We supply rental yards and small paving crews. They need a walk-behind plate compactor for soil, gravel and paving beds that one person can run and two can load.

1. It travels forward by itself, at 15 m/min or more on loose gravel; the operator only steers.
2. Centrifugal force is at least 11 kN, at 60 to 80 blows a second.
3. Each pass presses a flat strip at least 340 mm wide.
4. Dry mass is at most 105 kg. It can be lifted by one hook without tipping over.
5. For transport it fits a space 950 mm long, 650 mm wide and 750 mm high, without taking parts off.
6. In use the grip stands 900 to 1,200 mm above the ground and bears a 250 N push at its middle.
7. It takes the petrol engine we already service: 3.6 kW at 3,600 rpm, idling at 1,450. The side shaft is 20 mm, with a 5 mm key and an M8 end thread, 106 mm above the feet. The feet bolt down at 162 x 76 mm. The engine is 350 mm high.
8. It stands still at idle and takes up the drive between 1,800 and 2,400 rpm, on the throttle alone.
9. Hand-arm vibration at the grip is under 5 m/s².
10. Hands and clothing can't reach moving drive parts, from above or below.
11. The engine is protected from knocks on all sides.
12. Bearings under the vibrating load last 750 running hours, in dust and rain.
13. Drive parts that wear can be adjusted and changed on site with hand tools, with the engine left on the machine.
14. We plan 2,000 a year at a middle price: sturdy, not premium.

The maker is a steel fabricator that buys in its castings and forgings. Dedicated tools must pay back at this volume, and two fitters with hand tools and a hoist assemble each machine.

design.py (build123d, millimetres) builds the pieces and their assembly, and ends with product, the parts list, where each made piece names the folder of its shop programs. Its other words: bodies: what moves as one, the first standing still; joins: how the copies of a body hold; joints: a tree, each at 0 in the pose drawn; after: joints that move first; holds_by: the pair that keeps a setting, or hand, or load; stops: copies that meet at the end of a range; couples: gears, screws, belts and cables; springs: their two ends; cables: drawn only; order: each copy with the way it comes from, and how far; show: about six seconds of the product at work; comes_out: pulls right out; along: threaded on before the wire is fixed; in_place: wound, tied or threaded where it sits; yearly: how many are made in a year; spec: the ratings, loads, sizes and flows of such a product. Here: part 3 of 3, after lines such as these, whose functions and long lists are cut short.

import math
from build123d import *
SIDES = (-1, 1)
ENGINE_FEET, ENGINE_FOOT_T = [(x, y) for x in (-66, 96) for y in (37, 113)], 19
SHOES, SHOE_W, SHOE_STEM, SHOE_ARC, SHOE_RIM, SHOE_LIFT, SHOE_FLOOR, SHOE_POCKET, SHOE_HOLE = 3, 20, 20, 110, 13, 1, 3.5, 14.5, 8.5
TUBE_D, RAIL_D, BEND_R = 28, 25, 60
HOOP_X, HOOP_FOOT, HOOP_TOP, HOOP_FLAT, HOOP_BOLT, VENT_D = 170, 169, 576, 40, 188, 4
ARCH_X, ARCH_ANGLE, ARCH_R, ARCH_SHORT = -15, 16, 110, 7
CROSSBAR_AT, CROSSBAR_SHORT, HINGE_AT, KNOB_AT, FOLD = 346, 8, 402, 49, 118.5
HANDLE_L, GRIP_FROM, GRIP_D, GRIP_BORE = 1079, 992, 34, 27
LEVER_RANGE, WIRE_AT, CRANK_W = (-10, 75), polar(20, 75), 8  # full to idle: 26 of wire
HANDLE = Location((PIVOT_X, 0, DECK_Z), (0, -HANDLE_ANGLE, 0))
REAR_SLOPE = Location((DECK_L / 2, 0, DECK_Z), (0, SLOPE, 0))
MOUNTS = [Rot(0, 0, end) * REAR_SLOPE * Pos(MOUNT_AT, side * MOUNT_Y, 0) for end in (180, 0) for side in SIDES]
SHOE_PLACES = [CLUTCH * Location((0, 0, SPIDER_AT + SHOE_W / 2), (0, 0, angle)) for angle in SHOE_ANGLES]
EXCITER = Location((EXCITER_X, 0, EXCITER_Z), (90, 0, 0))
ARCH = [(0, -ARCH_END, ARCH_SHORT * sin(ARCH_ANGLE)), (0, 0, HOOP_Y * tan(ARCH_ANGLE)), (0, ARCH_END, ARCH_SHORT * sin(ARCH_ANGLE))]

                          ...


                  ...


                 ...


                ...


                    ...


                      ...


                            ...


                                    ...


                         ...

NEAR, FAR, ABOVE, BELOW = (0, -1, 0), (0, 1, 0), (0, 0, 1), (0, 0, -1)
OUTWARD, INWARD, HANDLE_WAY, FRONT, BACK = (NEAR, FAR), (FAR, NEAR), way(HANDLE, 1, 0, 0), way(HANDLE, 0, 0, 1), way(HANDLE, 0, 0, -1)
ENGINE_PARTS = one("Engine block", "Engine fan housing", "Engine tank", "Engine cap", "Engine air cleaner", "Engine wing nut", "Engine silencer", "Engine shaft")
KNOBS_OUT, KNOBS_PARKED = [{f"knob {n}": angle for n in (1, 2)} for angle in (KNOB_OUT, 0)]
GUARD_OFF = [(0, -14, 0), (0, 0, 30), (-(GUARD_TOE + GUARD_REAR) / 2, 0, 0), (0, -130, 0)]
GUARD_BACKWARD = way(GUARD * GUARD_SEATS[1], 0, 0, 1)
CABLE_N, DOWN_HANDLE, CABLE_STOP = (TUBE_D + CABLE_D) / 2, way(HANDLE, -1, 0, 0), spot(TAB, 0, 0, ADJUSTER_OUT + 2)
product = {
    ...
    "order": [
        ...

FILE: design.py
        put(["@exciter"], ABOVE, 160), put(four("Foot washer"), ABOVE, 150), put(four("Foot bolt"), ABOVE, 170),
        *[step for n, place in enumerate(MOUNTS, 1) for step in (
            put([f"Mount lower plate-{n}", f"Mount rubber-{n}", f"Mount upper plate-{n}"], way(place, 0, 0, 1), 60),
            {"put": [f"Mount lock nut-{n}"], "path": [way(place, 0, 0, -22), (0, math.copysign(120, place.position.Y), 0)]})],
        group("deck",
              {"put": ["Deck-1"]}, put(both("Inner ear", "Outer ear") + one("Tension block", "Guard back"), ABOVE, 70),
              put(one("Guard lug"), NEAR, 100), put(one("Weld nut"), BELOW, 120),
              put(one("Hub shutter"), FAR, 60), put(both("Shutter washer"), NEAR, 60), put(both("Shutter screw"), NEAR, 60),
              {"put": ENGINE_PARTS, "path": [(0, 70, 0), (0, 0, 220)]}, put(four("Engine bolt"), BELOW, 150),
              *[{"put": [copy], "path": [(0, 0, 20), (math.copysign(300, x), 0, 0)]} for copy, (x, y) in zip(four("Engine nut"), ENGINE_FEET)],
              put(one("Tension nut"), (-1, 0, 0), 170), put(one("Tension screw"), (-1, 0, 0), 200)),
        put(["@deck"], ABOVE, 150),
        *[put([f"{name}-{n}"], way(place, 0, 0, 1), 30) for n, place in enumerate(MOUNTS, 1) for name in ("Large washer", "Dome nut")],
        group("clutch",
              {"put": ["Clutch hub-1"]},
              *[step for n, place in enumerate(SHOE_PLACES, 1) for step in (
                  group(f"lined shoe {n}", {"put": [f"Clutch shoe-{n}"]}, put(each("Shoe lining", 2 * n - 1, 2 * n), way(place, 1, 0, 0), 30)),
                  *[put([copy], way(place, 1, 0, 0), 50) for copy in (f"@lined shoe {n}", f"Clutch spring-{n}", f"Shoulder screw-{n}")])],
              group("drum", {"put": ["Clutch drum-1"]}, put(rings("Clutch", 1), NEAR, 70), put(one("Drum circlip", "Bearing spacer"), NEAR, 50),
                    put(rings("Clutch", 2), NEAR, 70)),
              put(["@drum"], FAR, 90), put(["Hub circlip-1"], FAR, 30)),  # the spacer passes the press's force from one inner ring to the other
        {"put": ["Clutch key-1"], "path": [(0, 0, 8), (0, -120, 0)]},
        put(["@clutch"], NEAR, 130), put(["End washer-2"], NEAR, 60), put(["Clutch bolt-1"], NEAR, 100),
        {"put": both("V-belt"), "in_place": "wound"},  # a matched pair; with the engine slid forward they pass over either pulley's rim
        group("cage", {"put": ["Cage hoop-1"]}, put(one("Front rail", "Lifting arch", "Rear bar"), FAR, 30), put(["Cage hoop-2"], FAR, 30)),
        put(["@cage"], ABOVE, 420),
        *[put(each(name, *pair), side, 40) for pair, side in zip(((1, 2), (3, 4)), OUTWARD) for name in ("Cage washer", "Cage bolt")],
        *[{"put": [copy], "path": [(0, -16 * side, 0), (-60 * end, 0, -110), (0, 120 * side, 0)]}
          for copy, (side, end) in zip(four("Cage nut"), [(a, b) for a in SIDES for b in SIDES])],
        group("guard", {"put": ["Belt guard-1"]}, put(["Guard sleeve-1"], ABOVE, 200), put(["Guard sleeve-2"], GUARD_BACKWARD, 20)),
        {"put": ["@guard"], "path": GUARD_OFF},
        *[{"put": [copy], "path": [(0, 0, 30), (-160, 0, 0)]} for copy in one("Guard washer", "Guard screw")],
        *[put([copy], GUARD_BACKWARD, 180) for copy in ("Guard washer-2", "Guard screw-2")],

        group("lower handle",
              {"put": ["Crossbar-1"]},
              *[put([copy], side, 30) for copy, side in zip(both("Handle tube"), OUTWARD)],
              put(both("Pivot eye"), DOWN_HANDLE, 30), put(both("Lower lug"), HANDLE_WAY, 40), put(both("Heel plate"), FRONT, 30), put(both("Fold stop"), BACK, 30),
              *[put([f"{name}-{n}"], side, 50) for n, side in enumerate(OUTWARD, 1) for name in ("Stop plate", "Stop boss")],
              *[put([f"{name}-{n}"], side, 50) for n, side in enumerate(OUTWARD, 1) for name in ("Pivot bush", "Pivot sleeve")],
              *[put([f"Buffer stud-{n}", f"Buffer rubber-{n}"], way(REAR_SLOPE, 0, 0, -1), 30) for n in (1, 2)]),
        put(["@lower handle"], way(REAR_SLOPE, 0, 0, 1), 120),
        *[put([f"{name}-{n}"], side, 80) for n, side in enumerate(OUTWARD, 1) for name in ("Pivot washer", "Pivot bolt")],
        *[put([copy], side, 40) for copy, side in zip(both("Pivot nut"), INWARD)],
        group("upper handle",
              {"put": ["Upper handle-1"]}, put(both("Upper lug"), DOWN_HANDLE, 40), {"put": ["Grip-1"], "along": "Upper handle-1"},
              group("throttle",
                    {"put": ["Throttle band-1"]}, put(["Throttle plate-1"], FAR, 20), put(["Stop screw-1"], FRONT, 30), put(["Stop nut-1"], BACK, 30),
                    group("adjuster", {"put": ["Cable adjuster-1"]}, put(["Adjuster nut-1"], HANDLE_WAY, 20)),
                    put(["@adjuster"], DOWN_HANDLE, 30), put(["Adjuster nut-2"], HANDLE_WAY, 60), put(["Lever bolt-1"], BACK, 30),
                    *[put([copy], FRONT, 30) for copy in one("Friction washer", "Throttle lever", "Disc spring", "Lever nut")]),
              put(["@throttle"], DOWN_HANDLE, 620), put(["Band screw-1"], FRONT, 30), put(["Band nut-1"], BACK, 30)),
        put(["@upper handle"], HANDLE_WAY, 120),
        *[put([f"{name}-{n}"], side, 50) for n, side in enumerate(OUTWARD, 1) for name in ("Hinge washer", "Hinge bolt")],
        *[put([copy], side, 50) for copy, side in zip(both("Hinge nut"), INWARD)],
        *[put([f"Knob-{n}", f"Knob stud-{n}"], side, 40) for n, side in enumerate(OUTWARD, 1)],
        {"put": both("Cable tie"), "in_place": "tied"},
    ],
    "show": [
        {"move": {"throttle": LEVER_RANGE[0], **{f"shoe {n}": SHOE_LIFT for n in (1, 2, 3)}}, "seconds": 0.6},
        {"move": {"crank": 2160}, "seconds": 2.2, "steady": True},
        {"move": {"throttle": LEVER_RANGE[1], **{f"shoe {n}": 0 for n in (1, 2, 3)}}, "seconds": 0.6},
        {"move": KNOBS_OUT, "seconds": 0.7},
        {"move": {"fold": FOLD}, "seconds": 1.4},
        {"move": KNOBS_PARKED, "seconds": 0.6},
    ],

    "spec": {"grams": 95000, "size": [1220, 530, 1080],
             "loads": [{"on": "Eccentric shaft-1", "newtons": 13000, "way": BELOW, "at": spot(EXCITER, 0, 0, 0)}, {"joint": "crank", "newton_metres": 10.3},
                       {"on": "Lifting arch-1", "newtons": 930, "way": ABOVE, "at": (ARCH_X, 0, HOOP_TOP + ARCH[1][2] - TUBE_D / 2)},
                       {"on": "Upper handle-1", "newtons": 250, "way": way(HANDLE, 0, 0, -1), "at": spot(HANDLE, HANDLE_L, 0, 0)}]},
}
